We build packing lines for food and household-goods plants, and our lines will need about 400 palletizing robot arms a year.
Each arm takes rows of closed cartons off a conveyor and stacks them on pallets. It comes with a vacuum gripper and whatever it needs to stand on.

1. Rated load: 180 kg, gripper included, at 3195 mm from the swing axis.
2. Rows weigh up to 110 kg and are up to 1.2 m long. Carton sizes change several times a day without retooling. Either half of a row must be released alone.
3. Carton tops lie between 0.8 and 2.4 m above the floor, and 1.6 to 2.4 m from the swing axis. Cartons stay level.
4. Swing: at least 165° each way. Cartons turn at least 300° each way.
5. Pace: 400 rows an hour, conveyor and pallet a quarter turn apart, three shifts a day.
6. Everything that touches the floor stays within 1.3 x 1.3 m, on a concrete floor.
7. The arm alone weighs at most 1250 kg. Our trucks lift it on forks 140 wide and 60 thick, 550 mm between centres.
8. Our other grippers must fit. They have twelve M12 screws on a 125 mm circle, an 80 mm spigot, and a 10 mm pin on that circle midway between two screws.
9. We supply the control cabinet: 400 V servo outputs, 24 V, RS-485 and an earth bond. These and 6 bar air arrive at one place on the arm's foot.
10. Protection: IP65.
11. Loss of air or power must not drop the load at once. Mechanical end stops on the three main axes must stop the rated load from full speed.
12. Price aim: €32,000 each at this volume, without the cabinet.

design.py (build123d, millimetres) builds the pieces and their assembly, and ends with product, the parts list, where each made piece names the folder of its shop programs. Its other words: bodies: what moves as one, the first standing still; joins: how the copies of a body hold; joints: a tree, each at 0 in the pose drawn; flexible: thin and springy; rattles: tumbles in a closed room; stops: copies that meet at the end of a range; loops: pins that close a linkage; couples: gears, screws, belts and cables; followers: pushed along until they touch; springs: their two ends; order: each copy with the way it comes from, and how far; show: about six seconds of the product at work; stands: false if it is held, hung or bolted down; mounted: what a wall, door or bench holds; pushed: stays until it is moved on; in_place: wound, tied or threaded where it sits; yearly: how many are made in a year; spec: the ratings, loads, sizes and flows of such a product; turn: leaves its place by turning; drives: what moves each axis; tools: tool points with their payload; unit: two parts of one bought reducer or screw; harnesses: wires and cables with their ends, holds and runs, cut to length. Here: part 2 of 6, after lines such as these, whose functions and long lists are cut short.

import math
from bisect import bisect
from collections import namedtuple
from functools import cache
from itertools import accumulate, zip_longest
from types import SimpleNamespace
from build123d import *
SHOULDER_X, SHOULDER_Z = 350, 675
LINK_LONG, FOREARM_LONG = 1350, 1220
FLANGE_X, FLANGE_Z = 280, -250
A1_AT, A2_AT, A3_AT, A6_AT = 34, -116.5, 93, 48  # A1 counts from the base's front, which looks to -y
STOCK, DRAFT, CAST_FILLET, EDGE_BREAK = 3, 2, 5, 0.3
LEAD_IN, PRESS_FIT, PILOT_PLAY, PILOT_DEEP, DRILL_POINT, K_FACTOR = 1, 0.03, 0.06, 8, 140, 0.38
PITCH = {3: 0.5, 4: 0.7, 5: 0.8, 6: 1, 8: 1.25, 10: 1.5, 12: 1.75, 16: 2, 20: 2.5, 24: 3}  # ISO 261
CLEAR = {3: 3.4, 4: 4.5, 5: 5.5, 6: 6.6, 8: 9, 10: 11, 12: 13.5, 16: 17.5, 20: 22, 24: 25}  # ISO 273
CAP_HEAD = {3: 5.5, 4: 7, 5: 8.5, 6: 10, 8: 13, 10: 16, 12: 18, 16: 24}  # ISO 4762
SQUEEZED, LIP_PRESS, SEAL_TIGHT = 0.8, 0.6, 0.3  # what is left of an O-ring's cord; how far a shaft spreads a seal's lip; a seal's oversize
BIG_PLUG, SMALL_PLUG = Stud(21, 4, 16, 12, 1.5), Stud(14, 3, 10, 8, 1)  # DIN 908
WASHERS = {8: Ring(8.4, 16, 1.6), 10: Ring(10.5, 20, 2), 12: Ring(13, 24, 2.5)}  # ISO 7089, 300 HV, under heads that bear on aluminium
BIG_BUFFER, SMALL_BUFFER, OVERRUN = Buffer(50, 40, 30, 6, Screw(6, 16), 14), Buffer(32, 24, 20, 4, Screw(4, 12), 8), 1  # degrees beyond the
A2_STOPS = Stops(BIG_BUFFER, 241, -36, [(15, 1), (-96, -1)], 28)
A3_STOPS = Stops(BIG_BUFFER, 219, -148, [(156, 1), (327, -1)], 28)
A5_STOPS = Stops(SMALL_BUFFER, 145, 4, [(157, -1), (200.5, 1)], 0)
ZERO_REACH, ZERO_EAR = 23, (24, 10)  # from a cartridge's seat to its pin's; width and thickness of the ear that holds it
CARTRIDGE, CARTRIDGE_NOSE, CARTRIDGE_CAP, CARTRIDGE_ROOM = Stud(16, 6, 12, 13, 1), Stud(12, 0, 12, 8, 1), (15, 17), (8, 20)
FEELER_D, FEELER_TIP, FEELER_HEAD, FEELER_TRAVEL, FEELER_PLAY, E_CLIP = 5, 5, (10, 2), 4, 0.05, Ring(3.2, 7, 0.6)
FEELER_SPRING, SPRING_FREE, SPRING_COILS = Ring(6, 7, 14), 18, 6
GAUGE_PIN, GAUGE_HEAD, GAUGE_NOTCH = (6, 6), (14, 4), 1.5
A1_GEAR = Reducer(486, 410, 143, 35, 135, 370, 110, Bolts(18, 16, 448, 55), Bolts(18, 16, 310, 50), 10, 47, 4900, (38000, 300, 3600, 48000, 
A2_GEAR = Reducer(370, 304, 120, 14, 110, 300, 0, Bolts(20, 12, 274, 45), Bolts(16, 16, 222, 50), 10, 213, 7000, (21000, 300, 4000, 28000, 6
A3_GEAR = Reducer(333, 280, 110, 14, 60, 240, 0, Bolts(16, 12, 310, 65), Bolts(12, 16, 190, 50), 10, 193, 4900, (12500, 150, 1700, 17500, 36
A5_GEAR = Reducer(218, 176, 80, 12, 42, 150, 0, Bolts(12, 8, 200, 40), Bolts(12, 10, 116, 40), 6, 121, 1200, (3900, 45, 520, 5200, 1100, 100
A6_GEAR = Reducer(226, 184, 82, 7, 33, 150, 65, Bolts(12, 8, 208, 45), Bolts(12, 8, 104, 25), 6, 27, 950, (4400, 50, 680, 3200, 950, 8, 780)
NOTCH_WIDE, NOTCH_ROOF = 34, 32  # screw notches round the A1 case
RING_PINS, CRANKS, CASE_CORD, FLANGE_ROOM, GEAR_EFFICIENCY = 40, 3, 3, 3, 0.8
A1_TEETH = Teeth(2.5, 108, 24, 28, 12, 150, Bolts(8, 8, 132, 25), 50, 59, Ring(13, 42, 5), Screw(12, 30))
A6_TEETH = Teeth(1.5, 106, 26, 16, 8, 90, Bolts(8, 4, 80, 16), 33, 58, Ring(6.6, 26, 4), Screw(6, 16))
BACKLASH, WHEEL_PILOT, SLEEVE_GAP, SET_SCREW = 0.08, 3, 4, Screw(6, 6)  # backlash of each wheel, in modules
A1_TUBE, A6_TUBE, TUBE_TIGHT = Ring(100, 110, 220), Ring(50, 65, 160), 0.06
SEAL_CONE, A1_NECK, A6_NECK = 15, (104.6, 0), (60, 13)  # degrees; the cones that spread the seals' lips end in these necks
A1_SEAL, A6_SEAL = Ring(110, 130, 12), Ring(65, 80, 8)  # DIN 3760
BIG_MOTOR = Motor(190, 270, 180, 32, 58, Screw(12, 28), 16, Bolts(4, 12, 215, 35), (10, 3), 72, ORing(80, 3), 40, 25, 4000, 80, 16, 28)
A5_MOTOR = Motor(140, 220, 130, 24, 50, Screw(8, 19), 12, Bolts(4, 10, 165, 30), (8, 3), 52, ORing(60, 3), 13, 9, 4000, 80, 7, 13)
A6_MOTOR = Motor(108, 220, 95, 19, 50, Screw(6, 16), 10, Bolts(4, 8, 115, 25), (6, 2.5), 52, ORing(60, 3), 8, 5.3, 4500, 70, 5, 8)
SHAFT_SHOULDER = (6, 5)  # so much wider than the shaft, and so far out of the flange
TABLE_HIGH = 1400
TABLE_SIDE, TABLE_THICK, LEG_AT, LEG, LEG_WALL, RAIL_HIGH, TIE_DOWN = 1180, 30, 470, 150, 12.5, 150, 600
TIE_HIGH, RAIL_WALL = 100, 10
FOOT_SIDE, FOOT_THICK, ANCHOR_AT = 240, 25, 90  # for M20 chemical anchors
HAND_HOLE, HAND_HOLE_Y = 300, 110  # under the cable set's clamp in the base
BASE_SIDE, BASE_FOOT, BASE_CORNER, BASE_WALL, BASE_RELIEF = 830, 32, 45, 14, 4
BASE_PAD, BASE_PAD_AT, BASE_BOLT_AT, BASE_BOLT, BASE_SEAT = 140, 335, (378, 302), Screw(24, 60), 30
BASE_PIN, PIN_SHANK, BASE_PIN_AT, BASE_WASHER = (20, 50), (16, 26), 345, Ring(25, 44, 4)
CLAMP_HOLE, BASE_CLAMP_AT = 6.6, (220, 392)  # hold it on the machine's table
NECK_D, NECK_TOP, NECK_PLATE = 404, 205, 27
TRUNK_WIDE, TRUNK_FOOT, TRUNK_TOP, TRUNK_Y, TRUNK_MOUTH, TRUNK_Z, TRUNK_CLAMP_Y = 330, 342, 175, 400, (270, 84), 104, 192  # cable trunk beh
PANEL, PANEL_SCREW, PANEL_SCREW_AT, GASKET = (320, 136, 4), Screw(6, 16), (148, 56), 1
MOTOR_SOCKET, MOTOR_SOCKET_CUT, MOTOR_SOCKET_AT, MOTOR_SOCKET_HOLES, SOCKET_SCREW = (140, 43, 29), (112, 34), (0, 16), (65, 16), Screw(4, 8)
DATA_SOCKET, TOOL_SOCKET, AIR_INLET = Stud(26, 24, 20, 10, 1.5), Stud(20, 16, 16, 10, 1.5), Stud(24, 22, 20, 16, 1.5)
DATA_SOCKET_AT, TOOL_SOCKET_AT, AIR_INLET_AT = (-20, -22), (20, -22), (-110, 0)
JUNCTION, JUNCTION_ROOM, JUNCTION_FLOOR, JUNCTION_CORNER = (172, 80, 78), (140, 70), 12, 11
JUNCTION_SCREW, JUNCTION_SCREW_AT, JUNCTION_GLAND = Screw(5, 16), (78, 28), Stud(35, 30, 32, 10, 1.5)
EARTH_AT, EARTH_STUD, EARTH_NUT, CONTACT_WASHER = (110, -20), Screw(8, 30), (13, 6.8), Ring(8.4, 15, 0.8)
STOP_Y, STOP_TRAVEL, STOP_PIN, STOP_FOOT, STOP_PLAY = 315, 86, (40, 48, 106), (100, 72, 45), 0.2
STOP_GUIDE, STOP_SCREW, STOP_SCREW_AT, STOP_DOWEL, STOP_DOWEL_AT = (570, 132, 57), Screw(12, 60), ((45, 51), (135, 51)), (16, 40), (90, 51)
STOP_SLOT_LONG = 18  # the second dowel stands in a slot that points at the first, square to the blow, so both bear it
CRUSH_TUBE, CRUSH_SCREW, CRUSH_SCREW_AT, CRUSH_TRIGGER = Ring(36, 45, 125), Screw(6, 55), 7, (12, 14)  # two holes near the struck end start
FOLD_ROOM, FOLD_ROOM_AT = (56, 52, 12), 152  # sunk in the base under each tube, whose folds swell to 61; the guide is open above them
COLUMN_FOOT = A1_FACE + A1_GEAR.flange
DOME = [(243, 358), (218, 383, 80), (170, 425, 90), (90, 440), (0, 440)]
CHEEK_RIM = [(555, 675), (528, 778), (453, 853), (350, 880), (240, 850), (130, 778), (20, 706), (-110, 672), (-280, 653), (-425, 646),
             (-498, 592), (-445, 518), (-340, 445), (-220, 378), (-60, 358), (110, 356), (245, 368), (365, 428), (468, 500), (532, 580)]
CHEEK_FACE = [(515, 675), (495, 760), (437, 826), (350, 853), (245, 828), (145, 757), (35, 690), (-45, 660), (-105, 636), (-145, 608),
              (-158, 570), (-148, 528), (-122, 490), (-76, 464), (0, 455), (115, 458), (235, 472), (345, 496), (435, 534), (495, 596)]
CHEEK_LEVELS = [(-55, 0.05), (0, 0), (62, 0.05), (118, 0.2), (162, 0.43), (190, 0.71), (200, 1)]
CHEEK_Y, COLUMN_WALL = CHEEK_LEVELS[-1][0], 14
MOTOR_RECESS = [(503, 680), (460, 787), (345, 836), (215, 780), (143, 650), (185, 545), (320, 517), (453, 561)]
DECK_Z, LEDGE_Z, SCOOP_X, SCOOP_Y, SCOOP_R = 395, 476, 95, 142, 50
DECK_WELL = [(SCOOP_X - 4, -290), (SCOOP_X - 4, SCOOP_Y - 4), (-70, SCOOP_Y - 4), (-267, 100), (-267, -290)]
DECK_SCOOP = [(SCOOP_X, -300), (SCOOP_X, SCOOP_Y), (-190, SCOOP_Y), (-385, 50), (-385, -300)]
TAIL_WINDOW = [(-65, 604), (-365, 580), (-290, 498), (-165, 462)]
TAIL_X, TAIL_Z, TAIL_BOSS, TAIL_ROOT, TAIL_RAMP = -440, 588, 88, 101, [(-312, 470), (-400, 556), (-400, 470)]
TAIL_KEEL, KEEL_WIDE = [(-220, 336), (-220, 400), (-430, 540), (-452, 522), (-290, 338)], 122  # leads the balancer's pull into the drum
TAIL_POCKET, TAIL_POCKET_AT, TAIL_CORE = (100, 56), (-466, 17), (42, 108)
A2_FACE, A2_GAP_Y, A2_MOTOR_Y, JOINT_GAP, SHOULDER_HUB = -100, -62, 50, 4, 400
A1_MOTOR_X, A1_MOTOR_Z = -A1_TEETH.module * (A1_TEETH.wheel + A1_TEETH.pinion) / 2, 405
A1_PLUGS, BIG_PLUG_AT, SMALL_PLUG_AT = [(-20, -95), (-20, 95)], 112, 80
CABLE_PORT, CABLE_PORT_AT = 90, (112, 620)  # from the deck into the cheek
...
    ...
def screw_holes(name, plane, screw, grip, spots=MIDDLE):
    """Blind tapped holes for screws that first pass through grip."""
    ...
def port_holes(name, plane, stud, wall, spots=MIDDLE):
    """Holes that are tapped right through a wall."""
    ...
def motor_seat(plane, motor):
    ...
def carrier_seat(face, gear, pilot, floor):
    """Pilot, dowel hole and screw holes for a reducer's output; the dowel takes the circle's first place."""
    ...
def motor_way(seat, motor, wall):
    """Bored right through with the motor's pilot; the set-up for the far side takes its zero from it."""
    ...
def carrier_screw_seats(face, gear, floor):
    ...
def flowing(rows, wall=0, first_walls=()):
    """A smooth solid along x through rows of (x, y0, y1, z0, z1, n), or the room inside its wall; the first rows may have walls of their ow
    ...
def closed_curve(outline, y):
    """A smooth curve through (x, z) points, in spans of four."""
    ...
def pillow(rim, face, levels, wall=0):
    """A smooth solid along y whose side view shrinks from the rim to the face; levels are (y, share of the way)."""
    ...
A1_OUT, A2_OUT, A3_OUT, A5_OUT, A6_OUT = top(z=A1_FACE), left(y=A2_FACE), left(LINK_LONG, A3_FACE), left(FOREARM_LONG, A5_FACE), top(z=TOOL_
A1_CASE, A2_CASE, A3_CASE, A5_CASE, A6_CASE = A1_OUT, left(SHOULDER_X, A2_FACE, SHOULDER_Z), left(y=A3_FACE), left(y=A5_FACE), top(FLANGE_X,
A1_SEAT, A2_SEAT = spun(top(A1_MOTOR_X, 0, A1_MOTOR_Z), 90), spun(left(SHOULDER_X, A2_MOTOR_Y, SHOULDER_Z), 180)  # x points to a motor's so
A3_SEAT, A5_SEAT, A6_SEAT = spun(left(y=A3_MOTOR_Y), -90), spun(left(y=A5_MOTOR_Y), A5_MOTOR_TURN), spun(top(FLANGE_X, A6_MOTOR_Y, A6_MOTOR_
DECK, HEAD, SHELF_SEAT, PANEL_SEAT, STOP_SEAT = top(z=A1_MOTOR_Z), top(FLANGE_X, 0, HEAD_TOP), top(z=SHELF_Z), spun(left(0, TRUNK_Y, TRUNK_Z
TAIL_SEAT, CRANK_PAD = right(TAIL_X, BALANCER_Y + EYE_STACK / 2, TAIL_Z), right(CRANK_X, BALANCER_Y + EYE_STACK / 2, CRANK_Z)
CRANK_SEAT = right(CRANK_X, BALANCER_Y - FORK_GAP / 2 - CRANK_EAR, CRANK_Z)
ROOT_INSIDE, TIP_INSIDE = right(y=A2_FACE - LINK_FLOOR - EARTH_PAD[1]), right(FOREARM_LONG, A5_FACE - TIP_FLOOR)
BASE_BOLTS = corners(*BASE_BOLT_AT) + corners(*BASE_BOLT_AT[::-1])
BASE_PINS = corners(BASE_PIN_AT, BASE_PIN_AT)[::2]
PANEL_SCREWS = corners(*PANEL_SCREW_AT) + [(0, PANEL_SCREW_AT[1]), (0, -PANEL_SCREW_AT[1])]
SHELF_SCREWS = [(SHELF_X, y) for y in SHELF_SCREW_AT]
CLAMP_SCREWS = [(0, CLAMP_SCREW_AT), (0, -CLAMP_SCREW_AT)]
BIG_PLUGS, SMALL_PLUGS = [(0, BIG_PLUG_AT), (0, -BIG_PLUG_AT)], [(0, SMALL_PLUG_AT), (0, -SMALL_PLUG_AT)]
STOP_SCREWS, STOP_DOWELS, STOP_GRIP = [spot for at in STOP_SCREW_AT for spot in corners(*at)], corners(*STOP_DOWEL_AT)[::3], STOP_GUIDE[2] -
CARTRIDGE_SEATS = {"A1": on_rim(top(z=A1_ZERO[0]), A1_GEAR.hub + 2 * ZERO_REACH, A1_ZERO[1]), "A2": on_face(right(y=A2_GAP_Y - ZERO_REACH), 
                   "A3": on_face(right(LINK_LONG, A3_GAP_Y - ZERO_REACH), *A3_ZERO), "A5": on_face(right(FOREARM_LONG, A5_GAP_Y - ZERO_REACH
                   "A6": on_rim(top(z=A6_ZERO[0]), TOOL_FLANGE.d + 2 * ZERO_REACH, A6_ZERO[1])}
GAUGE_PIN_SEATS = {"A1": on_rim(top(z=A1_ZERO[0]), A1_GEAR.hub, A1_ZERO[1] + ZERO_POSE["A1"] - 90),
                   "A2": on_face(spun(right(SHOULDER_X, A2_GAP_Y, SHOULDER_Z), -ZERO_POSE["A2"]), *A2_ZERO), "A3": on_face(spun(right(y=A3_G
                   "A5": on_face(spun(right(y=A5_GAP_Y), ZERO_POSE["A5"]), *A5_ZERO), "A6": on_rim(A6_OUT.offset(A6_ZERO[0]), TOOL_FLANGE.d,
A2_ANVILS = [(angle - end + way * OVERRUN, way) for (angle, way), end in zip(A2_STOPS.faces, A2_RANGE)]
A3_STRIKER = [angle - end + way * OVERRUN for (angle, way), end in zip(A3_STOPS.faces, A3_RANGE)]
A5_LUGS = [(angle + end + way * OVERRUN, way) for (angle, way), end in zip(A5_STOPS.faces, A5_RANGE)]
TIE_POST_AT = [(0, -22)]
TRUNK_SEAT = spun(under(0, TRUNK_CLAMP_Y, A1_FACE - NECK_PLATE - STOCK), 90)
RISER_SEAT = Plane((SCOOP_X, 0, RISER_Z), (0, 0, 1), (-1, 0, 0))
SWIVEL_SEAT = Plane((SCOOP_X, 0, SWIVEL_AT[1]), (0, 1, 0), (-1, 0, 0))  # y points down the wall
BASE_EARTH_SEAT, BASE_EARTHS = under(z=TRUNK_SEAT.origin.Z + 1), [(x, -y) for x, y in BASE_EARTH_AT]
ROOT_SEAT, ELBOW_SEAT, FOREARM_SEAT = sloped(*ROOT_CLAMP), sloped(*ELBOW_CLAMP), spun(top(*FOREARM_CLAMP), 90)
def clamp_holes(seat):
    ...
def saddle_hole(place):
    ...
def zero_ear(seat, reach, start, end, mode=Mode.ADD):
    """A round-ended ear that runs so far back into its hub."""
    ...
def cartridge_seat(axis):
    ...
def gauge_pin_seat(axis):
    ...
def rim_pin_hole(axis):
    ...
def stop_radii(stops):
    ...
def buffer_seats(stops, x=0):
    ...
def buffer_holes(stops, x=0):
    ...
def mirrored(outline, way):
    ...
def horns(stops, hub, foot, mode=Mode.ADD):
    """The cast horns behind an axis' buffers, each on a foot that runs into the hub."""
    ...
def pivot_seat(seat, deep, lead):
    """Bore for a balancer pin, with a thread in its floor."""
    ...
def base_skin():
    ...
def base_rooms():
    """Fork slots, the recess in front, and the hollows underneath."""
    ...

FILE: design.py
def base_cuts():
    return {"clamp holes": [Drilled("clamp holes", top(z=BASE_FOOT), CLAMP_HOLE, BASE_FOOT, corners(*BASE_CLAMP_AT))],
            "underside": [Facing("foot pads", under(), 1.35 * BASE_PAD, STOCK + 0.5, corners(BASE_PAD_AT, BASE_PAD_AT)), carrier_screw_seats(A1_OUT, A1_GEAR, NECK_PLATE),
                          Reamed("locating pins", under(), BASE_PIN[0] + 0.03, BASE_FOOT + 1, [(x, -y) for x, y in BASE_PINS]), clamp_holes(TRUNK_SEAT),
                          Facing("earth seats", BASE_EARTH_SEAT, EARTH_PAD[0] + 4, STOCK, BASE_EARTHS), screw_holes("earth screws", BASE_EARTH_SEAT, EARTH_SCREW, 0, BASE_EARTHS)],
            "top": [Facing("neck", top(z=NECK_TOP), NECK_D + 8), Pocket("stop seat", STOP_SEAT.offset(STOCK + 1), TRUNK_WIDE + 24, STOP_GUIDE[1] + 4, 11, STOCK + 1),
                    *(Pocket("room for the folds", on_face(STOP_SEAT, FOLD_ROOM_AT, turn), *FOLD_ROOM[:2], 11, FOLD_ROOM[2]) for turn in (0, 180)),
                    Facing("bolt seats", top(z=BASE_SEAT), BASE_WASHER.d + 10, STOCK, BASE_BOLTS), *carrier_seat(A1_OUT, A1_GEAR, PILOT_DEEP, NECK_PLATE),
                    screw_holes("stop screws", STOP_SEAT, STOP_SCREW, STOP_GRIP, STOP_SCREWS), Reamed("stop dowels", STOP_SEAT, STOP_DOWEL[0] - PRESS_FIT, STOP_DOWEL[1] / 2, STOP_DOWELS)],
            "panel": [Pocket("panel face", PANEL_SEAT.offset(STOCK + 1), TRUNK_FOOT + 24, PANEL[1] + 4, 11, STOCK + 1),
                      screw_holes("panel screws", PANEL_SEAT, PANEL_SCREW, PANEL[2] + GASKET, PANEL_SCREWS)],
            "jig": [Drilled("foot bolts", top(z=BASE_SEAT), CLEAR[BASE_BOLT.m], BASE_SEAT + 1, BASE_BOLTS)]}


def make_base():
    with BuildPart() as base:
        add(base_skin())
        add(base_rooms(), mode=CUT)
        for cuts in base_cuts().values():
            machine(cuts)
    return base.part


# ---------------------------------------------------------------- column
TAIL_DEEP, A1_ROOF = PIVOT_LONG + 1 - EYE_STACK, under(z=A1_MOTOR_Z - MOTOR_WALL)
ANVIL, BUFFER_WAY = [(190, -6), (268, -6), (258, 50), (190, 50)], (209, 280, 40)  # the way is cored from radius to radius, so many degrees up to the anvil


def buffer_ways(wall, mode):
    """The cored ways in which the A2 buffers run up to their anvils, or the walls round them."""
    inner, outer, sweep = BUFFER_WAY
    for angle, way in A2_ANVILS:
        with BuildSketch(spun(right(SHOULDER_X, A2_STOPS.y + BIG_BUFFER.wide / 2 + 5 + wall, SHOULDER_Z), angle)) as sector:
            Circle(outer + wall)
            Circle(inner - wall, mode=CUT)
            Polygon(*mirrored([(0, 3 * wall), polar(2 * outer, -sweep - wall / 3), (2 * outer, 3 * wall)], way), align=None, mode=KEEP)
        extrude(sector.sketch, BIG_BUFFER.wide + 20 + wall, mode=mode)


@cache
def column_skin():
    with BuildPart() as skin:
        add(pillow(CHEEK_RIM, CHEEK_FACE, CHEEK_LEVELS))
        turned(top(), [(0, COLUMN_FOOT - STOCK), (A1_GEAR.d / 2, COLUMN_FOOT - STOCK), *DOME])
        disc(left(SHOULDER_X, 0, SHOULDER_Z), SHOULDER_HUB, A2_GAP_Y - STOCK, A2_GAP_Y + 20)
        turned(TAIL_SEAT, [(0, TAIL_SEAT.origin.Y), (TAIL_ROOT / 2, TAIL_SEAT.origin.Y), (TAIL_BOSS / 2, STOCK), (0, STOCK)])
        slab(top(A1_MOTOR_X), BIG_MOTOR.side + 34, BIG_MOTOR.side, DOME[0][1] + 4, A1_MOTOR_Z + 2 * STOCK, 20)
        drafted(right(), TAIL_KEEL, KEEL_WIDE / 2, KEEL_WIDE / 2, 10)
        drafted(right(), DOME_PAD, DOME_PAD_Y, 0, 10)
        zero_ear(GAUGE_PIN_SEATS["A2"], 36, -20, STOCK)
        for angle, way in A2_ANVILS:
            prism(spun(right(SHOULDER_X, A2_STOPS.y, SHOULDER_Z), angle), mirrored(ANVIL, way), -BIG_BUFFER.wide / 2 - COLUMN_WALL, BIG_BUFFER.wide / 2 + 1, CAST_FILLET)
    return skin.part


@cache
def column_rooms():
    """The open deck, the tail's window and the motor recess."""
    shoulder, wall = left(SHOULDER_X, 0, SHOULDER_Z), A2_MOTOR_Y + STOCK
    with BuildPart() as deck:
        prism(top(), DECK_WELL, DECK_Z, LEDGE_Z, 22)
        prism(top(), DECK_SCOOP, LEDGE_Z, SHOULDER_Z + SHOULDER_HUB / 4 + 20, SCOOP_R)
        prism(right(), TAIL_RAMP, -CHEEK_Y, 2 * CHEEK_Y, mode=CUT)
        slab(top(SHELF_X + 10, -20), SHELF_PAD[0] + 20, SHELF_PAD[1] + 40, SHELF_Z + STOCK, LEDGE_Z, 11)
        slab(top(A1_MOTOR_X - 20), BIG_MOTOR.side + 38, BIG_MOTOR.side - 2, DECK_Z, A1_MOTOR_Z + STOCK, 19, mode=CUT)
        disc(top(), BIG_PLUG.d + 11, DECK_Z, A1_MOTOR_Z + STOCK, A1_PLUGS, CUT)
    with BuildPart() as rooms:
        add(pillow(CHEEK_RIM, CHEEK_FACE, CHEEK_LEVELS, COLUMN_WALL))
        slab(right(SCOOP_X + COLUMN_WALL + 300, 0, DECK_Z + 300), 600, 600, -CHEEK_Y, CHEEK_Y, 20, mode=KEEP)
        disc(shoulder, SHOULDER_HUB + 8, A2_FACE, wall, mode=CUT)
        buffer_ways(COLUMN_WALL, CUT)
        buffer_ways(0, Mode.ADD)
        extrude(Face(closed_curve(MOTOR_RECESS, wall + 20)), CHEEK_Y, dir=(0, 1, 0))
        bowl(flipped(A2_CASE.offset(A2_GEAR.long - PILOT_DEEP)), A2_GEAR.d + 8, A2_GEAR.long + 12)
        disc(shoulder, BIG_MOTOR.hole - 2 * STOCK, 0, wall + 5)
        add(deck.part)
        prism(right(), TAIL_WINDOW, -CHEEK_Y - 60, -BIG_MOTOR.side / 3, 12)
        disc(ahead(SCOOP_X, *CABLE_PORT_AT), CABLE_PORT, -SCOOP_R, 2 * COLUMN_WALL)
        slab(ahead(*TAIL_POCKET_AT, TAIL_Z), *TAIL_POCKET, 0, TAIL_ROOT + 20, 20)
        disc(right(TAIL_X, 0, TAIL_Z), TAIL_CORE[0], 0, TAIL_CORE[1])
        disc(TAIL_SEAT, EYE_BEARING.bore - 2 * STOCK, STOCK - TAIL_DEEP, 40)
        disc(top(), A1_GEAR.body - 2 * STOCK, COLUMN_FOOT - 40, COLUMN_FOOT + PILOT_DEEP + 1 - STOCK)
        bowl(A1_ROOF, A1_TEETH.module * A1_TEETH.wheel + 26, 60)
        disc(top(A1_MOTOR_X), BIG_MOTOR.hole, COLUMN_FOOT, A1_MOTOR_Z + 10)
    return rooms.part


def column_cuts():
    foot, wall = under(z=COLUMN_FOOT), A2_MOTOR_Y - A2_FACE - A2_GEAR.long
    tub = flipped(A2_CASE.offset(A2_GEAR.long))
    return {"foot": [Facing("foot", foot, A1_GEAR.d + 4), Bore("A1 pilot", foot, A1_GEAR.body + PILOT_PLAY, PILOT_DEEP + 1, LEAD_IN),
                     screw_holes("A1 case screws", foot, A1_GEAR.case, NOTCH_ROOF, circle_of(A1_GEAR.case))],
            "right side": [Facing("shoulder rim", right(SHOULDER_X, A2_GAP_Y, SHOULDER_Z), SHOULDER_HUB + 4), Bore("A2 pilot", tub.offset(PILOT_DEEP), A2_GEAR.body + PILOT_PLAY, PILOT_DEEP, LEAD_IN),
                           Drilled("A2 case screws", tub, CLEAR[A2_GEAR.case.m], wall + STOCK + 1, circle_of(A2_GEAR.case)),
                           Facing("pin boss", TAIL_SEAT, TAIL_BOSS + 4), *pivot_seat(TAIL_SEAT, TAIL_DEEP, LEAD_IN), *gauge_pin_seat("A2")],
            "left side": [Facing("A2 motor seat", A2_SEAT, MOTOR_SEAT), Facing("screw seats", A2_SEAT, CAP_HEAD[A2_GEAR.case.m] + 2, STOCK + 1, circle_of(A2_GEAR.case)),
                          *motor_seat(A2_SEAT, BIG_MOTOR), motor_way(A2_SEAT, BIG_MOTOR, wall + PILOT_DEEP), port_holes("oil plugs", A2_SEAT, BIG_PLUG, wall, BIG_PLUGS)],
            "deck": [Pocket("A1 motor seat", A1_SEAT.offset(STOCK + 1), BIG_MOTOR.side + 6, BIG_MOTOR.side + 6, 11, STOCK + 1),
                     Pocket("shelf seat", top(SHELF_X + 10, -20, SHELF_Z + STOCK + 1), SHELF_PAD[0] + 18, SHELF_PAD[1] + 38, 11, STOCK + 1),
                     Facing("plug seats", DECK, BIG_PLUG.d + 13, STOCK + 1, A1_PLUGS), *motor_seat(A1_SEAT, BIG_MOTOR),
                     port_holes("oil plugs", DECK, BIG_PLUG, MOTOR_WALL, A1_PLUGS), screw_holes("shelf screws", SHELF_SEAT, SHELF_SCREW, SHELF_THICK, SHELF_SCREWS),
                     Bore("seal seat", top(z=DECK_Z), A1_SEAL.d, A1_SEAL.wide + 1, LEAD_IN)],
            "gear room": [Bore("tube way", A1_ROOF, A1_TUBE.d + 4, MOTOR_WALL + STOCK + 1)],
            "jig": [port_holes("riser posts", RISER_SEAT, RISER_POST, COLUMN_WALL, CLAMP_SCREWS), port_holes("swivel bracket", SWIVEL_SEAT, SWIVEL_SCREW, COLUMN_WALL, SWIVEL_SCREW_AT), *map(saddle_hole, DECK_SADDLES),
                    screw_holes("dress packs", left(y=CHEEK_Y), DRESS_SCREW, 0, CHEEK_HOLES), port_holes("dress pack", top(*CROWN_HOLE), DRESS_SCREW, COLUMN_WALL + 2)]}


def make_column():
    with BuildPart() as column:
        add(column_skin())
        add(column_rooms(), mode=CUT)
        for cuts in column_cuts().values():
            machine(cuts)
    return column.part


# ---------------------------------------------------------------- link arm
LINK_GATE = left(A2_STOPS.r - 4, A2_STOPS.y + BIG_BUFFER.wide / 2)


def striker_outline(root, spread=0):
    (first, last), tip = A3_STRIKER, stop_radii(A3_STOPS)[1] + 2
    return [polar(root, first - spread), polar(tip, first), polar(tip, last), polar(root, last + spread)]


def striker_foot(mode=Mode.ADD):
    prism(right(LINK_LONG), striker_outline(ELBOW_HUB / 2 - 16, STRIKER_SPREAD), -STRIKER_FOOT[1], -STRIKER_FOOT[0], 3, mode)


@cache
def link_arm_skin():
    with BuildPart() as skin:
        add(flowing(LINK_ROWS))
        add(flowing(LINK_PANEL))
        for x, y, slope in LINK_BARS:
            drafted(spun(top(x, y), slope), corners(LINK_BAR[0] / 2, LINK_BAR[1] / 2), LINK_BAR[2] / 2, LINK_BAR[2] / 2, 4)
        add(pillow(FORK_RIM, FORK_FACE, FORK_LEVELS))
        turned(left(), [(0, ROOT_Y + STOCK), (ROOT_HUB / 2, ROOT_Y + STOCK), *ROOT_DRUM, (0, ROOT_DRUM[-1][1])])
        turned(left(LINK_LONG), [(0, ELBOW_Y + STOCK), (ELBOW_HUB / 2, ELBOW_Y + STOCK), *ELBOW_DRUM, (0, ELBOW_DRUM[-1][1])])
        turned(CRANK_SEAT, [(0, CRANK_SEAT.origin.Y - CRANK_END), (CRANK_BOSS / 2, CRANK_SEAT.origin.Y - CRANK_END, 20), (CRANK_BOSS / 2, STOCK, 8), (0, STOCK)])
        horns(A2_STOPS, ROOT_HUB, HORN_FOOT)
        slab(LINK_GATE, 38, 26, 0, STOCK, 2)
        striker_foot()
        prism(right(LINK_LONG), striker_outline(stop_radii(A3_STOPS)[0] - 2), -A3_STOPS.y - BIG_BUFFER.wide / 2, -STRIKER_FOOT[1], 3)
        for axis in ("A2", "A3"):
            zero_ear(CARTRIDGE_SEATS[axis], 30, -ZERO_EAR[1], STOCK)
    return skin.part


@cache
def link_arm_rooms():
    """The two bowls and the hollow between them, round the pedestals of the conduit clamps."""
    root, elbow = flipped(A2_OUT.offset(-LINK_FLOOR - STOCK)), flipped(A3_OUT.offset(-LINK_FLOOR - STOCK))
    fork = right(CRANK_X, BALANCER_Y, CRANK_Z)
    with BuildPart() as rooms:
        add(flowing(LINK_ROWS[2:-2], LINK_WALL, LINK_ROOT_WALLS))
        add(flowing(LINK_PANEL, LINK_WALL))
        disc(root, ROOT_HUB, -100, 0, mode=CUT)
        disc(elbow, ELBOW_HUB, -100, 0, mode=CUT)
        striker_foot(CUT)
        disc(fork, CRANK_BOSS - 8, -150, 150, mode=CUT)
        prism(fork, [(x + LINK_WALL / 2, z - LINK_WALL) for x, z in FORK_SWEEP], -FORK_GAP / 2 - 10, 150, 24, CUT)
        bowl(root, ROOT_BOWL, 290)
        bowl(elbow, ELBOW_BOWL, 220)
        disc(ROOT_INSIDE, EARTH_PAD[0], -EARTH_PAD[1], STOCK, EARTH_SCREW_AT, CUT)
        for seat, floor in ((ROOT_SEAT, root), (ELBOW_SEAT, elbow)):
            a, b = (seat.from_local_coords((way * (CLAMP[0] / 2 + 5), 0, 0)) for way in (-1, 1))
            prism(top(), [(a.X, a.Y), (b.X, b.Y), (b.X + 16, b.Y + 18), (b.X + 16, floor.origin.Y), (a.X, floor.origin.Y)], -CLAMP[1] / 2, CLAMP[1] / 2, mode=CUT)
        disc(left(CORE_HOLE_X), CORE_HOLE, BALANCER_Y, A3_GAP_Y + 20)
        disc(A2_OUT, A2_GEAR.hub - 2 * STOCK, STOCK, 20)
        disc(A2_OUT, A2_GEAR.d, PILOT_DEEP + STOCK, 70)
        disc(A3_OUT, A3_GEAR.hub - 2 * STOCK, STOCK, 50)
        prism(fork, FORK_SWEEP, -FORK_GAP / 2, FORK_GAP / 2, 24)
        disc(CRANK_PAD, CRANK_SLEEVE.d - 2, -2 * STOCK, STOCK, mode=CUT)
        disc(CRANK_SEAT, CRANK_SLEEVE.d - 2 * STOCK, -CRANK_EAR - 1, 40)
        disc(CRANK_SEAT, EYE_BEARING.bore - 2 * STOCK, STOCK - PIVOT_LONG - 1, 0)
    return rooms.part


def link_arm_cuts():
    rim = left(y=ROOT_Y)
    return {"inner side": [Facing("stub of the gate", LINK_GATE, BIG_BUFFER.long + 10), Facing("root rim", rim, ROOT_HUB + 4),
                           Bore("room for the A2 case", rim, A2_GEAR.d + 2 * STOCK, ROOT_Y - A2_FACE - PILOT_DEEP), *carrier_seat(A2_OUT, A2_GEAR, PILOT_DEEP, LINK_FLOOR),
                           Facing("elbow rim", left(LINK_LONG, ELBOW_Y), ELBOW_HUB + 4), *carrier_seat(A3_OUT, A3_GEAR, ELBOW_Y - A3_FACE, LINK_FLOOR),
                           *(Drilled("clamp holes", face, CLAMP_HOLE, LINK_FLOOR + STOCK + 1, spots) for face, spots in zip((A2_OUT, A3_OUT), LINK_CLAMP_AT))],
            "outer side": [carrier_screw_seats(A2_OUT, A2_GEAR, LINK_FLOOR), carrier_screw_seats(A3_OUT, A3_GEAR, LINK_FLOOR),
                           Facing("earth seat", ROOT_INSIDE, EARTH_PAD[0] + 4, STOCK + 1, EARTH_SCREW_AT), *cartridge_seat("A3")],
            "crank": [Facing("pin boss", CRANK_SEAT, CRANK_BOSS + 4), Bore("sleeve bore", CRANK_SEAT, CRANK_SLEEVE.d, CRANK_PAD.origin.Y - CRANK_SEAT.origin.Y, LEAD_IN),
                      *pivot_seat(CRANK_PAD, TAIL_DEEP - CRANK_SLEEVE.wide, None)],
            "A2 ear": cartridge_seat("A2"),
            "jig": [clamp_holes(ROOT_SEAT), clamp_holes(ELBOW_SEAT), *buffer_holes(A2_STOPS), screw_holes("earth screw", ROOT_INSIDE, EARTH_SCREW, 0, EARTH_SCREW_AT)]}


def make_link_arm():
    with BuildPart() as arm:
        add(link_arm_skin())
        add(link_arm_rooms(), mode=CUT)
        for cuts in link_arm_cuts().values():
            machine(cuts)
    return arm.part


# ---------------------------------------------------------------- forearm
def tip_boss(mode=Mode.ADD):
    """Stands between the two A5 buffers."""
    ends = [seat.from_local_coords((side * way * (SMALL_BUFFER.long / 2 + 1), 0, 0)) for seat, way in zip(buffer_seats(A5_STOPS, FOREARM_LONG), (1, -1)) for side in (-1, 1)]
    prism(right(), [(p.X, p.Z) for p in ends], -A5_STOPS.y - SMALL_BUFFER.wide / 2, -TIP_BOSS_Y, 2, mode)

@cache
def forearm_skin():
    with BuildPart() as skin:
        add(flowing(FOREARM_ROWS))
        with Locations((0, 0, RIDGE_Z)):
            add(flowing(FOREARM_RIDGE))
        slab(left(MOTOR_STEP_X - FOREARM_HUB, A3_MOTOR_Y - 2), 2 * FOREARM_HUB, 2 * FOREARM_HUB, 0, 80, mode=CUT)
        turned(left(), [(0, A3_GAP_Y - STOCK), (FOREARM_HUB / 2, A3_GAP_Y - STOCK), *FOREARM_DRUM, (MOTOR_SEAT / 2, A3_MOTOR_Y + STOCK), (0, A3_MOTOR_Y + STOCK)])
        turned(left(FOREARM_LONG), [(0, TIP_Y + STOCK), (TIP_HUB / 2, TIP_Y + STOCK), *TIP_DRUM, (0, TIP_DRUM[-1][1])])
        prism(right(), REAR_HORN, -REAR_HORN_Y[1], -REAR_HORN_Y[0], 22)
        horns(A3_STOPS, FOREARM_HUB, FOREARM_HORN_FOOT)
        tip_boss()
        zero_ear(CARTRIDGE_SEATS["A5"], 30, -ZERO_EAR[1], STOCK)
        zero_ear(GAUGE_PIN_SEATS["A3"], 10, -20, STOCK)
        slab(FOREARM_SEAT, CLAMP[0] + 6, CLAMP[1] + 6, -30, 0, 8, taper=DRAFT)
        for place in FOREARM_SADDLES + DRESS_BOSSES:
            turned(top(*place), [(0, -24), (24, -24), (18, 0), (0, 0)])
    return skin.part


@cache
def forearm_rooms():
    """The A3 gear room and the hollow that leads the wrist's cables to the bowl at the tip."""
    floor = TIP_INSIDE.offset(STOCK)
    with BuildPart() as rooms:
        add(flowing(FOREARM_ROWS[3:-3], FOREARM_WALL))
        turned(left(), [(0, A3_FACE), (FOREARM_HUB / 2 - 4, A3_FACE), (FOREARM_HUB / 2 - 4, -60), (MOTOR_SEAT / 2 + 8, -20), (MOTOR_SEAT / 2 + 8, 200), (0, 200)], CUT)
        slab(left(), 2 * (MOTOR_STEP_X + FOREARM_WALL), FOREARM_HUB, A3_MOTOR_Y - 2 - FOREARM_WALL, 200, mode=CUT)
        slab(left(), MOTOR_STEP_X, FOREARM_HUB, -200, 200, mode=CUT)
        disc(floor, TIP_HUB, -100, 0, mode=CUT)
        horns(A3_STOPS, FOREARM_HUB, FOREARM_HORN_FOOT, CUT)
        tip_boss(CUT)
        for place in FOREARM_SADDLES + DRESS_BOSSES:
            disc(top(*place), 20, -22, 0, mode=CUT)
        bowl(floor, TIP_BOWL, 180)
        slab(top(*CABLE_MOUTH_AT), *CABLE_MOUTH, 0, FOREARM_HUB / 2 + 20, 28)
        case_room(A3_CASE, A3_GEAR)
        bowl(right(y=A3_MOTOR_Y - MOTOR_WALL), MOTOR_SEAT - 10, A3_GEAR.long)
        disc(A3_SEAT, BIG_MOTOR.hole - 2 * STOCK, -MOTOR_WALL, 40)
    return rooms.part


def case_room(face, gear):
    """The cored room for a flanged reducer, with stock on its seat and pilot."""
    seat, pilot, body = gear.flange - STOCK, gear.flange + PILOT_DEEP, gear.body / 2
    turned(face, [(0, -30), (gear.d / 2 - 1, -30), (gear.d / 2 - 1, seat), (body - STOCK, seat), (body - STOCK, pilot), (body + 2, pilot), (body + 2, gear.long + 4, CAST_FILLET), (0, gear.long + 4)])


def case_seat(face, gear, rim, hub):
    """Rim, flange seat, pilot and threads for a reducer whose screws are sunk in its flange."""
    seat = flipped(face.offset(gear.flange))
    return [Facing("hub rim", rim, hub + 4), Bore("flange seat", rim, gear.d + FLANGE_ROOM, (seat.origin - rim.origin).length), Bore("case pilot", seat, gear.body + PILOT_PLAY, PILOT_DEEP + 1, LEAD_IN),
            screw_holes("case screws", seat, gear.case, sunk_grip(gear), circle_of(gear.case))]


def sunk_grip(gear):
    return gear.flange - gear.nose - gear.case.m - 1


def forearm_cuts():
    return {"left side": [Facing("A3 motor seat", A3_SEAT, MOTOR_SEAT + 4), *motor_seat(A3_SEAT, BIG_MOTOR), motor_way(A3_SEAT, BIG_MOTOR, MOTOR_WALL),
                          Facing("tip rim", left(FOREARM_LONG, TIP_Y), TIP_HUB + 6, 8), *carrier_seat(A5_OUT, A5_GEAR, TIP_Y - A5_FACE, TIP_FLOOR)],
            "right side": [*case_seat(A3_CASE, A3_GEAR, right(y=A3_GAP_Y), FOREARM_HUB), carrier_screw_seats(A5_OUT, A5_GEAR, TIP_FLOOR), *cartridge_seat("A5"),
                           *gauge_pin_seat("A3"), Facing("post seat", TIP_INSIDE, WASHERS[A5_GEAR.out.m].d + 2, STOCK + 1, TIE_POST_AT)],
            "jig": [screw_holes("bracket", FOREARM_SEAT, BRACKET_SCREW, BRACKET_THICK, CLAMP_SCREWS), *map(saddle_hole, FOREARM_SADDLES),
                    *(screw_holes("dress pack", top(*place), DRESS_SCREW, 0) for place in DRESS_BOSSES), screw_holes("tie post", TIP_INSIDE, TIE_POST, 0, TIE_POST_AT),
                    port_holes("oil plugs", A3_SEAT, BIG_PLUG, MOTOR_WALL, BIG_PLUGS), *buffer_holes(A3_STOPS), *buffer_holes(A5_STOPS, FOREARM_LONG)]}


def make_forearm():
    with BuildPart() as arm:
        add(forearm_skin())
        add(forearm_rooms(), mode=CUT)
        for cuts in forearm_cuts().values():
            machine(cuts)
    return arm.part


# ---------------------------------------------------------------- wrist frame
@cache
def wrist_frame_skin():
    with BuildPart() as skin:
        add(pillow(WEB_RIM, WEB_FACE, WEB_LEVELS))
        disc(A5_SEAT, A5_MOTOR_SEAT + 6, -2, 60, mode=CUT)
        turned(left(), [(0, A5_GAP_Y - STOCK), (TIP_HUB / 2 - 0.5, A5_GAP_Y - STOCK), (TIP_HUB / 2, 0), (TIP_HUB / 2 - 1, A5_MOTOR_Y - 33, 20), (A5_MOTOR_SEAT / 2, A5_MOTOR_Y - 6),
                        (A5_MOTOR_SEAT / 2, A5_MOTOR_Y + STOCK), (0, A5_MOTOR_Y + STOCK)])
        turned(top(FLANGE_X), [(0, HEAD_UNDER - STOCK), (HEAD_D / 2, HEAD_UNDER - STOCK), (HEAD_D / 2, HEAD_TOP, 10), (0, HEAD_TOP)])
        turned(top(FLANGE_X, A6_MOTOR_Y), A6_MOTOR_BOSS)
        for angle, way in A5_LUGS:
            drafted(spun(right(), angle), mirrored(A5_LUG, way), *A5_LUG_THICK, 4)
        zero_ear(GAUGE_PIN_SEATS["A5"], 24, A5_GAP_Y, STOCK)
    return skin.part


@cache
def wrist_frame_rooms():
    """The two gear rooms, and a pocket in the web's right side."""
    with BuildPart() as rooms:
        prism(right(), WEB_POCKET, -WEB_LEVELS[3][0], 70, 8)
        disc(top(FLANGE_X), HEAD_D + 4, FLANGE_Z, 0, mode=CUT)
        zero_ear(GAUGE_PIN_SEATS["A5"], 24, A5_GAP_Y, STOCK, CUT)
        case_room(A5_CASE, A5_GEAR)
        disc(A5_SEAT, A5_MOTOR.hole - 2 * STOCK, -40, 60)
        body, pilot, roof = A6_GEAR.body / 2, A6_GEAR.flange + PILOT_DEEP, A6_GEAR.long + A6_TEETH.wide + 6
        turned(A6_CASE, [(0, -10), (body - STOCK, -10), (body - STOCK, pilot), (body + 2, pilot), (body + 2, roof, 8), (0, roof)])
        disc(HEAD, A6_TUBE.d + 5 - 2 * STOCK, -40, 40)
        disc(A6_SEAT, A6_MOTOR.hole, A6_FACE + A6_GEAR.long - 8 - A6_MOTOR_Z, 40)
    return rooms.part


def wrist_frame_cuts():
    foot, wall, roof = under(FLANGE_X, 0, HEAD_UNDER), A5_MOTOR_Y - A5_FACE - A5_GEAR.long - 4, HEAD_TOP - A6_FACE - A6_GEAR.long - A6_TEETH.wide - 6
    return {"A5 hub": [*case_seat(A5_CASE, A5_GEAR, right(y=A5_GAP_Y), TIP_HUB), *gauge_pin_seat("A5")],
            "A5 motor seat": [Facing("A5 motor seat", A5_SEAT, A5_MOTOR_SEAT + 2), *motor_seat(A5_SEAT, A5_MOTOR), motor_way(A5_SEAT, A5_MOTOR, wall),
                              port_holes("oil plugs", A5_SEAT, SMALL_PLUG, wall, SMALL_PLUGS)],
            "A6 foot": [Facing("foot", foot, HEAD_D + 4), Bore("A6 pilot", foot, A6_GEAR.body + PILOT_PLAY, PILOT_DEEP + 1, LEAD_IN),
                        screw_holes("A6 case screws", foot, A6_GEAR.case, A6_GEAR.flange - A6_GEAR.nose, circle_of(A6_GEAR.case))],
            "A6 motor seat": [Facing("A6 motor seat", A6_SEAT, 2 * A6_MOTOR_BOSS[2][0] + 4), Facing("way for the seal", HEAD, A6_SEAL.d + 6, A6_MOTOR_Z - HEAD_TOP + 1),
                              Bore("seal seat", HEAD, A6_SEAL.d, A6_SEAL.wide + 1, LEAD_IN), Bore("tube way", HEAD, A6_TUBE.d + 5, roof + 1, None), *motor_seat(A6_SEAT, A6_MOTOR),
                              Facing("plug seats", HEAD.offset(-2), SMALL_PLUG.d + 4, STOCK, A6_PLUGS)],
            "jig": [saddle_hole(WRIST_SADDLE), screw_holes("hose carrier", top(z=HEAD_TOP), BRACKET_SCREW, CARRIER[2], CARRIER_SCREWS),
                    screw_holes("union post", HEAD, UNION_POST, 0, [(UNION_TAB[0], 0)]), port_holes("oil plugs", HEAD.offset(-2), SMALL_PLUG, roof, A6_PLUGS)]}


def make_wrist_frame():
    with BuildPart() as frame:
        add(wrist_frame_skin())
        add(wrist_frame_rooms(), mode=CUT)
        for cuts in wrist_frame_cuts().values():
            machine(cuts)
    return frame.part


# ---------------------------------------------------------------- table
def table_top_blank():
    with BuildPart() as plate:
        slab(top(), TABLE_SIDE, TABLE_SIDE, 0, TABLE_THICK, 20)
        disc(top(y=HAND_HOLE_Y), HAND_HOLE, 0, TABLE_THICK, mode=CUT)
    return plate.part


def make_table_top():  # shimmed under the base's pads instead of skimmed after welding
    with BuildPart() as plate:
        add(table_top_blank())
        machine(table_top_cuts())
    return plate.part


def table_top_cuts():
    face = top(z=TABLE_THICK)
    return [port_holes("base bolts", face, BASE_BOLT, TABLE_THICK, BASE_BOLTS),
            *(Reamed("locating pin", face, d - PRESS_FIT, TABLE_THICK + 1, [spot]) for (d, _), spot in zip((BASE_PIN, PIN_SHANK), BASE_PINS))]


def hollow_section(long, high, wall):
    """EN 10219 tube along x."""
    with BuildPart() as tube:
        slab(ahead(), LEG, high, -long / 2, long / 2, 2 * wall)
        slab(ahead(), LEG - 2 * wall, high - 2 * wall, -long / 2, long / 2, wall, mode=CUT)
    return tube.part


LEG_LONG, RAIL_LONG = TABLE_HIGH - TABLE_THICK - FOOT_THICK, 2 * LEG_AT - LEG


def make_table_leg():
    return hollow_section(LEG_LONG, LEG, LEG_WALL)


def make_table_rail():
    return hollow_section(RAIL_LONG, RAIL_HIGH, RAIL_WALL)


def make_table_tie():
    return hollow_section(RAIL_LONG, TIE_HIGH, RAIL_WALL)


def make_table_foot():
    with BuildPart() as foot:
        slab(top(), FOOT_SIDE, FOOT_SIDE, 0, FOOT_THICK, 20)
        disc(top(), CLEAR[20], 0, FOOT_THICK, corners(ANCHOR_AT, ANCHOR_AT), CUT)
    return foot.part


# ---------------------------------------------------------------- connector panel and A1 stop
MOTOR_SOCKET_SCREWS = [(MOTOR_SOCKET_AT[0] + x, MOTOR_SOCKET_AT[1] + y) for x, y in corners(*MOTOR_SOCKET_HOLES)]
JUNCTION_SCREWS = corners(*JUNCTION_SCREW_AT)


def connector_panel_blank():
    with BuildPart() as panel:
        slab(top(), *PANEL[:2], 0, PANEL[2], 10)
        disc(top(), CLEAR[PANEL_SCREW.m], 0, PANEL[2], PANEL_SCREWS, CUT)
        disc(top(), CLEAR[JUNCTION_SCREW.m], 0, PANEL[2], JUNCTION_SCREWS, CUT)
        slab(top(*MOTOR_SOCKET_AT), *MOTOR_SOCKET_CUT, 0, PANEL[2], 3, mode=CUT)
    return panel.part


def connector_panel_cuts():
    face = top(z=PANEL[2])
    return [port_holes("motor socket", face, SOCKET_SCREW, PANEL[2], MOTOR_SOCKET_SCREWS), port_holes("tool socket", face, TOOL_SOCKET, PANEL[2], [TOOL_SOCKET_AT]),
            port_holes("data socket and air inlet", face, DATA_SOCKET, PANEL[2], [DATA_SOCKET_AT, AIR_INLET_AT]), port_holes("earth stud", face, EARTH_STUD, PANEL[2], [EARTH_AT])]


def make_connector_panel():
    with BuildPart() as panel:
        add(connector_panel_blank())
        machine(connector_panel_cuts())
    return panel.part


def make_panel_gasket():
    """Seals the junction box too; the earth stud and the air inlet stand in the windows beside it."""
    beside = (TRUNK_MOUTH[0] - JUNCTION[0]) / 2
    with BuildPart() as gasket:
        slab(top(), *PANEL[:2], 0, GASKET, 10)
        slab(top(), *JUNCTION_ROOM, 0, GASKET, JUNCTION_CORNER, mode=CUT)
        slab(top(), beside, TRUNK_MOUTH[1], 0, GASKET, 12, [(side * (JUNCTION[0] + beside) / 2, 0) for side in (-1, 1)], CUT)
        disc(top(), CLEAR[PANEL_SCREW.m], 0, GASKET, PANEL_SCREWS, CUT)
        disc(top(), CLEAR[JUNCTION_SCREW.m], 0, GASKET, JUNCTION_SCREWS, CUT)
    return gasket.part


def junction_box_cuts():
    rim = top(z=JUNCTION[2])
    return {"inside": [Pocket("room", rim, *JUNCTION_ROOM, JUNCTION_CORNER, JUNCTION[2] - JUNCTION_FLOOR), screw_holes("panel screws", rim, JUNCTION_SCREW, PANEL[2] + GASKET, JUNCTION_SCREWS)],
            "back": [port_holes("gland", under(), JUNCTION_GLAND, JUNCTION_FLOOR)]}


def make_junction_box():
    with BuildPart() as box:
        slab(top(), *JUNCTION[:2], 0, JUNCTION[2], JUNCTION_CORNER)
        for cuts in junction_box_cuts().values():
            machine(cuts)
    return box.part


STOP_ROOM = 2 * (STOP_TRAVEL + CRUSH_TUBE.wide) + STOP_FOOT[0]
CRUSH_SCREWS = [(side * (STOP_ROOM / 2 - CRUSH_SCREW_AT), 0) for side in (-1, 1)]


def stop_guide_cuts():
    high, deep = STOP_GUIDE[2], STOP_FOOT[2] + STOP_PLAY
    (d, long), ((x, y), slot) = STOP_DOWEL, STOP_DOWELS
    return {"underside": [Pocket("room for the pin's foot", under(), STOP_ROOM, STOP_FOOT[1] + STOP_PLAY, 11, deep),
                          Pocket("slot", under(z=deep), STOP_ROOM - 4 * CRUSH_SCREW_AT, STOP_PIN[1] + 1, 11, high - STOP_FOOT[2]),
                          Drilled("screws", under(), CLEAR[STOP_SCREW.m], high + 0.2, STOP_SCREWS),
                          Reamed("dowel", under(), d + 0.03, long / 2 + 1, [(x, -y)]), Slotted("dowel slot", spun(under(*slot), 90), STOP_SLOT_LONG, d + PILOT_PLAY, long / 2 + 1)],
            "top": [Bore("screw heads", top(z=high), CAP_HEAD[STOP_SCREW.m] + 2, high - STOP_GRIP, 0, STOP_SCREWS),
                    port_holes("tube screws", top(z=high), CRUSH_SCREW, high - deep, CRUSH_SCREWS)]}


def make_stop_guide():
    with BuildPart() as guide:
        slab(top(), *STOP_GUIDE[:2], 0, STOP_GUIDE[2])
        for cuts in stop_guide_cuts().values():
            machine(cuts)
    return guide.part


def stop_pin_outlines():
    return RectangleRounded(*STOP_FOOT[:2], 4), RectangleRounded(*STOP_PIN[:2], 8)


def make_stop_pin():
    foot, finger = stop_pin_outlines()
    with BuildPart() as pin:
        extrude(foot, STOP_FOOT[2])
        extrude(finger, STOP_PIN[2])
    return pin.part


def crush_tube_cuts():
    holes = (("screw", CLEAR[CRUSH_SCREW.m], CRUSH_SCREW_AT), ("trigger", CRUSH_TRIGGER[0], CRUSH_TUBE.wide - CRUSH_TRIGGER[1]))
    return [Drilled(name, top(x, 0, CRUSH_TUBE.d / 2), d, CRUSH_TUBE.d + 1) for name, d, x in holes]


def make_crush_tube():
    with BuildPart() as tube:
        disc(ahead(), CRUSH_TUBE.d, 0, CRUSH_TUBE.wide, bore=CRUSH_TUBE.bore)
        machine(crush_tube_cuts())
    return tube.part


def revolved(profile, cuts=()):
    with BuildPart() as piece:
        turned(top(), profile)
        machine(cuts)
    return piece.part


# ---------------------------------------------------------------- input stages of the hollow axes A1 and A6
def spur_teeth(module, teeth, wide):
    """Involute teeth of 20 degrees on z = 0, one of them on the x axis."""
    pitch, pressure = module * teeth / 2, math.radians(20)
    base, root, tip = pitch * math.cos(pressure), pitch - 1.25 * module, pitch + module

    def half_angle(r):
        slope = math.acos(min(base / r, 1))
        return math.degrees((math.pi / 2 - BACKLASH) / teeth + math.tan(pressure) - pressure - math.tan(slope) + slope)

    radii = [root + (tip - root) * k / 4 for k in range(5)]
    with BuildSketch() as sketch:
        with BuildLine():
            edges = []
            for k in range(teeth):
                rise, fall, following = ([polar(r, (k + step) * 360 / teeth + side * half_angle(r)) for r in radii] for step, side in ((0, -1), (0, 1), (1, -1)))
                edges += [Edge.make_spline(rise), Edge.make_line(rise[-1], fall[-1]), Edge.make_spline(fall[::-1]), Edge.make_line(fall[0], following[0])]
            add(edges)
        make_face()
    extrude(sketch.sketch, wide, dir=(0, 0, 1))


def lead_in_bore(d, start, end):
    return [(d / 2 + 0.5, end), (d / 2, end - 0.5), (d / 2, start + 0.5), (d / 2 + 0.5, start)]


def centre_gear_inside(teeth, gear):
    bore, pilot, well = (gear.bore + SLEEVE_GAP) / 2, (teeth.sleeve + PILOT_PLAY) / 2, teeth.module * (teeth.wheel / 2 - 7)
    return [(well, teeth.wide), (well, WHEEL_PILOT + teeth.web), (bore, WHEEL_PILOT + teeth.web), (bore, WHEEL_PILOT), (pilot, WHEEL_PILOT), (pilot, 0.5), (pilot + 0.5, 0)]


def centre_gear_cuts(teeth):
    return [Drilled("screws", top(z=WHEEL_PILOT + teeth.web), CLEAR[teeth.screws.m], teeth.web + 0.5, circle_of(teeth.screws))]


def centre_gear(teeth, gear):
    with BuildPart() as wheel:
        spur_teeth(teeth.module, teeth.wheel, teeth.wide)
        turned(top(), [(0, teeth.wide), *centre_gear_inside(teeth, gear), (0, 0)], CUT)
        machine(centre_gear_cuts(teeth))
    return wheel.part


def washer_seat(teeth, motor):
    """A pinion is drawn against its shaft's shoulder by a washer, which lies this deep in it, 1 short of the shaft's end."""
    return teeth.long + SHAFT_SHOULDER[1] - motor.shaft_long - 1


def pinion_inside(teeth, motor, stock=0):
    bore, well, seat = (motor.shaft + 0.02) / 2, (teeth.washer.d + 1) / 2, washer_seat(teeth, motor)
    return [(bore + 0.5, teeth.long), (bore - stock, teeth.long - 0.5 - stock), (bore - stock, seat), (well, seat), (well, 0)]


def pinion(teeth, motor):
    with BuildPart() as gear:
        spur_teeth(teeth.module, teeth.pinion, teeth.wide + 2)
        turned(top(), [(0, teeth.wide), (teeth.hub / 2, teeth.wide), (teeth.hub / 2, teeth.long - 1), (teeth.hub / 2 - 1, teeth.long), (0, teeth.long)])
        turned(top(), [(0, teeth.long), *pinion_inside(teeth, motor), (0, 0)], CUT)
        keyway(motor, 0, teeth.long)
    return gear.part


def make_a1_pinion_washer():
    return plain_ring(A1_TEETH.washer)


def make_a6_pinion_washer():
    return plain_ring(A6_TEETH.washer)


def key_reach(motor):
    return motor.shaft / 2 + motor.key[1] + 0.3


def keyway(motor, start, end):
    slab(top(key_reach(motor) / 2), key_reach(motor), motor.key[0], start, end, mode=CUT)


def make_a1_centre_gear():
    return centre_gear(A1_TEETH, A1_GEAR)


def make_a6_centre_gear():
    return centre_gear(A6_TEETH, A6_GEAR)


def make_a1_pinion():
    return pinion(A1_TEETH, BIG_MOTOR)


def make_a6_pinion():
    return pinion(A6_TEETH, A6_MOTOR)


def ring_profile(ring, tight=0):
    r = (ring.d + tight) / 2
    return [(r - 0.5, 0), (r, 1), (r, ring.wide - 1), (r - 0.5, ring.wide), *lead_in_bore(ring.bore, 0, ring.wide)]


def cone_long(step):
    """Length of a cone that leads a seal over a step in diameter."""
    return round(step / 2 / math.tan(math.radians(SEAL_CONE)), 1)


def tube_profile(tube, neck, stock=0, seat=0):
    r, (d, long) = (tube.d + TUBE_TIGHT + stock) / 2, neck
    top_end = dict.fromkeys([(r, tube.wide - long - cone_long(2 * r - d)), (d / 2, tube.wide - long), (d / 2, tube.wide)])
    inside, floor = lead_in_bore(tube.bore, 0, tube.wide), tube.wide - UNION_SPIGOT - 2
    if seat:  # bored for the rotary union
        inside[:2] = [*lead_in_bore(seat, floor, tube.wide)[:2], (seat / 2, floor), (tube.bore / 2, floor - 1)]
    return [(r - 0.5, 0), (r, 2), *top_end, *inside]


def union_screw_seats(d):
    return [on_rim(top(z=A6_TUBE.wide - A6_NECK[1] / 2), d, angle - A6_AT) for angle in (-45, -135)]


def a6_tube_cuts():
    return [port_holes("set screw", seat, SET_SCREW, (A6_NECK[0] - A6_TUBE.bore) / 2 + 1) for seat in union_screw_seats(A6_NECK[0])]


def make_a1_cable_tube():
    return revolved(tube_profile(A1_TUBE, A1_NECK))


def make_a6_cable_tube():
    return revolved(tube_profile(A6_TUBE, A6_NECK, seat=UNION_SEAT), a6_tube_cuts())


# ---------------------------------------------------------------- tool flange and zeroing cartridge
TOOL_PIN_AT = circle_of(TOOL_BOLTS)[0]


def tool_flange_profile():
    bore, r, thick = TOOL_FLANGE.bore / 2, TOOL_FLANGE.d / 2, TOOL_FLANGE.wide
    rim, hub, pilot = thick + FLANGE_RIM, (A6_GEAR.hub + PILOT_PLAY) / 2, TOOL_PILOT / 2
    return [(r - 1, 0), (r, 1), (r, rim - 1), (r - 1, rim), (hub + 0.5, rim), (hub, rim - 0.5), (hub, thick), (bore, thick),
            (bore, PILOT_DEEP), (pilot, PILOT_DEEP), (pilot, LEAD_IN), (pilot + LEAD_IN, 0)]


def tool_flange_cuts():
    dowel, *screws = circle_of(A6_GEAR.out)
    below, m = [(x, -y) for x, y in screws], A6_GEAR.out.m
    return {"tool face": [Bore("screw heads", under(), CAP_HEAD[m] + 1, m + 2, 0, below), Drilled("carrier screws", under(z=m + 2), CLEAR[m], TOOL_FLANGE.wide - m - 1, below),
                          port_holes("tool screws", under(), TOOL_BOLTS, TOOL_FLANGE.wide, circle_of(TOOL_BOLTS, 0)),
                          Reamed("tool pin", under(), TOOL_PIN, TOOL_PIN + 1, [(TOOL_PIN_AT[0], -TOOL_PIN_AT[1])])],
            "back": [Reamed("carrier dowel", A6_OUT, A6_GEAR.dowel, A6_GEAR.dowel + 1, [dowel])], "jig": [rim_pin_hole("A6")]}


def make_tool_flange():
    return revolved(tool_flange_profile(), sum(tool_flange_cuts().values(), []))


def thread_end(stud, z, way):
    """Half section of a thread that stands out of a shoulder at z, from its tip to its relief."""
    pitch = stud.pitch or PITCH[stud.m]
    r, core, relief = stud.m / 2, stud.m / 2 - 0.8 * pitch, {1: 2, 1.25: 2.65, 2: 4.15}[pitch]
    return [(core, z + way * stud.long), (r, z + way * (stud.long - r + core)), (r, z + way * relief), (core, z + way * relief), (core, z)]


CARTRIDGE_TOP = CARTRIDGE.high + CARTRIDGE_NOSE.long
SPRING_Z = CARTRIDGE_TOP - CARTRIDGE_ROOM[1]


def cartridge_profile(collar):
    room = CARTRIDGE_ROOM[0] / 2
    return [*thread_end(CARTRIDGE, 0, -1), (collar / 2, 0), (collar / 2, CARTRIDGE.high), *thread_end(CARTRIDGE_NOSE, CARTRIDGE.high, 1)[::-1],
            (room, CARTRIDGE_TOP), (room, SPRING_Z), (FEELER_D / 2, SPRING_Z), (FEELER_D / 2, -CARTRIDGE.long)]


def make_zeroing_cartridge():
    with BuildPart() as cartridge:
        hexagon(top(), CARTRIDGE.d, 0, CARTRIDGE.high)
        disc(top(), CARTRIDGE_ROOM[0], 0, CARTRIDGE.high, mode=CUT)
        turned(top(), cartridge_profile(CARTRIDGE.m))
    return cartridge.part


CLIP_GROOVE = (-CARTRIDGE.long - E_CLIP.wide, -CARTRIDGE.long + 0.05)


def feeler_profile():
    stem, guide, head = (FEELER_D - FEELER_PLAY) / 2, (CARTRIDGE_ROOM[0] - FEELER_PLAY) / 2, FEELER_HEAD[0] / 2
    tip, seat, neck = -CARTRIDGE.long - FEELER_TIP, SPRING_Z + FEELER_SPRING.wide, CARTRIDGE_TOP + FEELER_TRAVEL
    return [(0, tip), (0.25, tip), (stem, tip + 3), (stem, seat), (guide, seat), (guide, neck), (head, neck), (head, neck + FEELER_HEAD[1]), (0, neck + FEELER_HEAD[1])]


def make_feeler():
    with BuildPart() as feeler:
        turned(top(), feeler_profile())
        disc(top(), E_CLIP.d, *CLIP_GROOVE, mode=CUT, bore=E_CLIP.bore)
    return feeler.part


def make_feeler_spring():
    return plain_ring(FEELER_SPRING)


def gauge_pin_profile():
    """The feeler climbs the head's cone, and drops into the notch in its middle."""
    r, sunk, (head, high) = (GAUGE_PIN[0] + PRESS_FIT) / 2, GAUGE_PIN[1], GAUGE_HEAD
    return [(0, -sunk), (r - 0.4, -sunk), (r, 1 - sunk), (r, 0), (head / 2, 0), (head / 2, 1.5), (GAUGE_NOTCH + 1, high), (0, high)]


def make_gauge_pin():
    with BuildPart() as pin:
        turned(top(), gauge_pin_profile())
        turned(top(z=GAUGE_HEAD[1]), [(0, -GAUGE_NOTCH), (GAUGE_NOTCH, 0), (0, 0)], CUT)
    return pin.part


# ---------------------------------------------------------------- counterbalancer
EYE_LOCK_AT = EYE_LONG - ROD_END.long / 2
BARREL_FOOT_SCREWS = [spot for angle in BARREL_SCREW_AT for spot in corners(*polar(BARREL_SCREWS.circle / 2, angle))]
REAR_EYE, BREATHER_SEAT = right(z=-REAR_EYE_LONG), right(0, 2 - BARREL.d / 2, BARREL_FLOOR / 2 - 1)

def balancer_eye_blank():
    with BuildPart() as eye:
        with BuildSketch():
            Circle(EYE_D / 2)
            Rectangle(EYE_LONG + 2, EYE_NECK, align=(Align.MIN, Align.CENTER))
            fillet(vertices().filter_by_position(Axis.X, 0, EYE_D / 2), 20)
            Circle(EYE_NECK / 2, mode=CUT)
        extrude(amount=EYE_THICK)
    return eye.part


def bearing_seat(face):
    return [Bore("bearing seat", face, EYE_BEARING.d - PRESS_FIT, EYE_THICK - EYE_LIP, LEAD_IN), Bore("shoulder", face.offset(EYE_LIP - EYE_THICK), EYE_SHOULDER, EYE_LIP + 0.5)]


def balancer_eye_cuts():
    end = ahead(EYE_LONG, 0, EYE_THICK / 2)
    return {"bore": bearing_seat(top(z=EYE_THICK)),
            "end": [Facing("end", end, EYE_NECK + 20), screw_holes("rod", end, ROD_END, 0)],
            "jig": [port_holes("set screw", top(EYE_LOCK_AT, 0, EYE_THICK), SET_SCREW, (EYE_THICK - ROD_END.m) / 2 + 1)]}


def make_balancer_eye():
    with BuildPart() as eye:
        add(balancer_eye_blank())
        for cuts in balancer_eye_cuts().values():
            machine(cuts)
    return eye.part


def barrel_profile():
    r, bore, long = BARREL.d / 2, BARREL.bore / 2, BARREL.wide
    seal, deep, (mouth, pilot) = BARREL_SEAL.bore / 2 + BARREL_SEAL.cord, SQUEEZED * BARREL_SEAL.cord, BARREL_MOUTH
    return [(r - 1, 0), (r, 1), (r, long - 1), (r - 1, long), (seal, long), (seal, long - deep), (bore, long - deep),
            (bore, pilot + cone_long(mouth - BARREL.bore)), (mouth / 2, pilot), (mouth / 2, 0)]
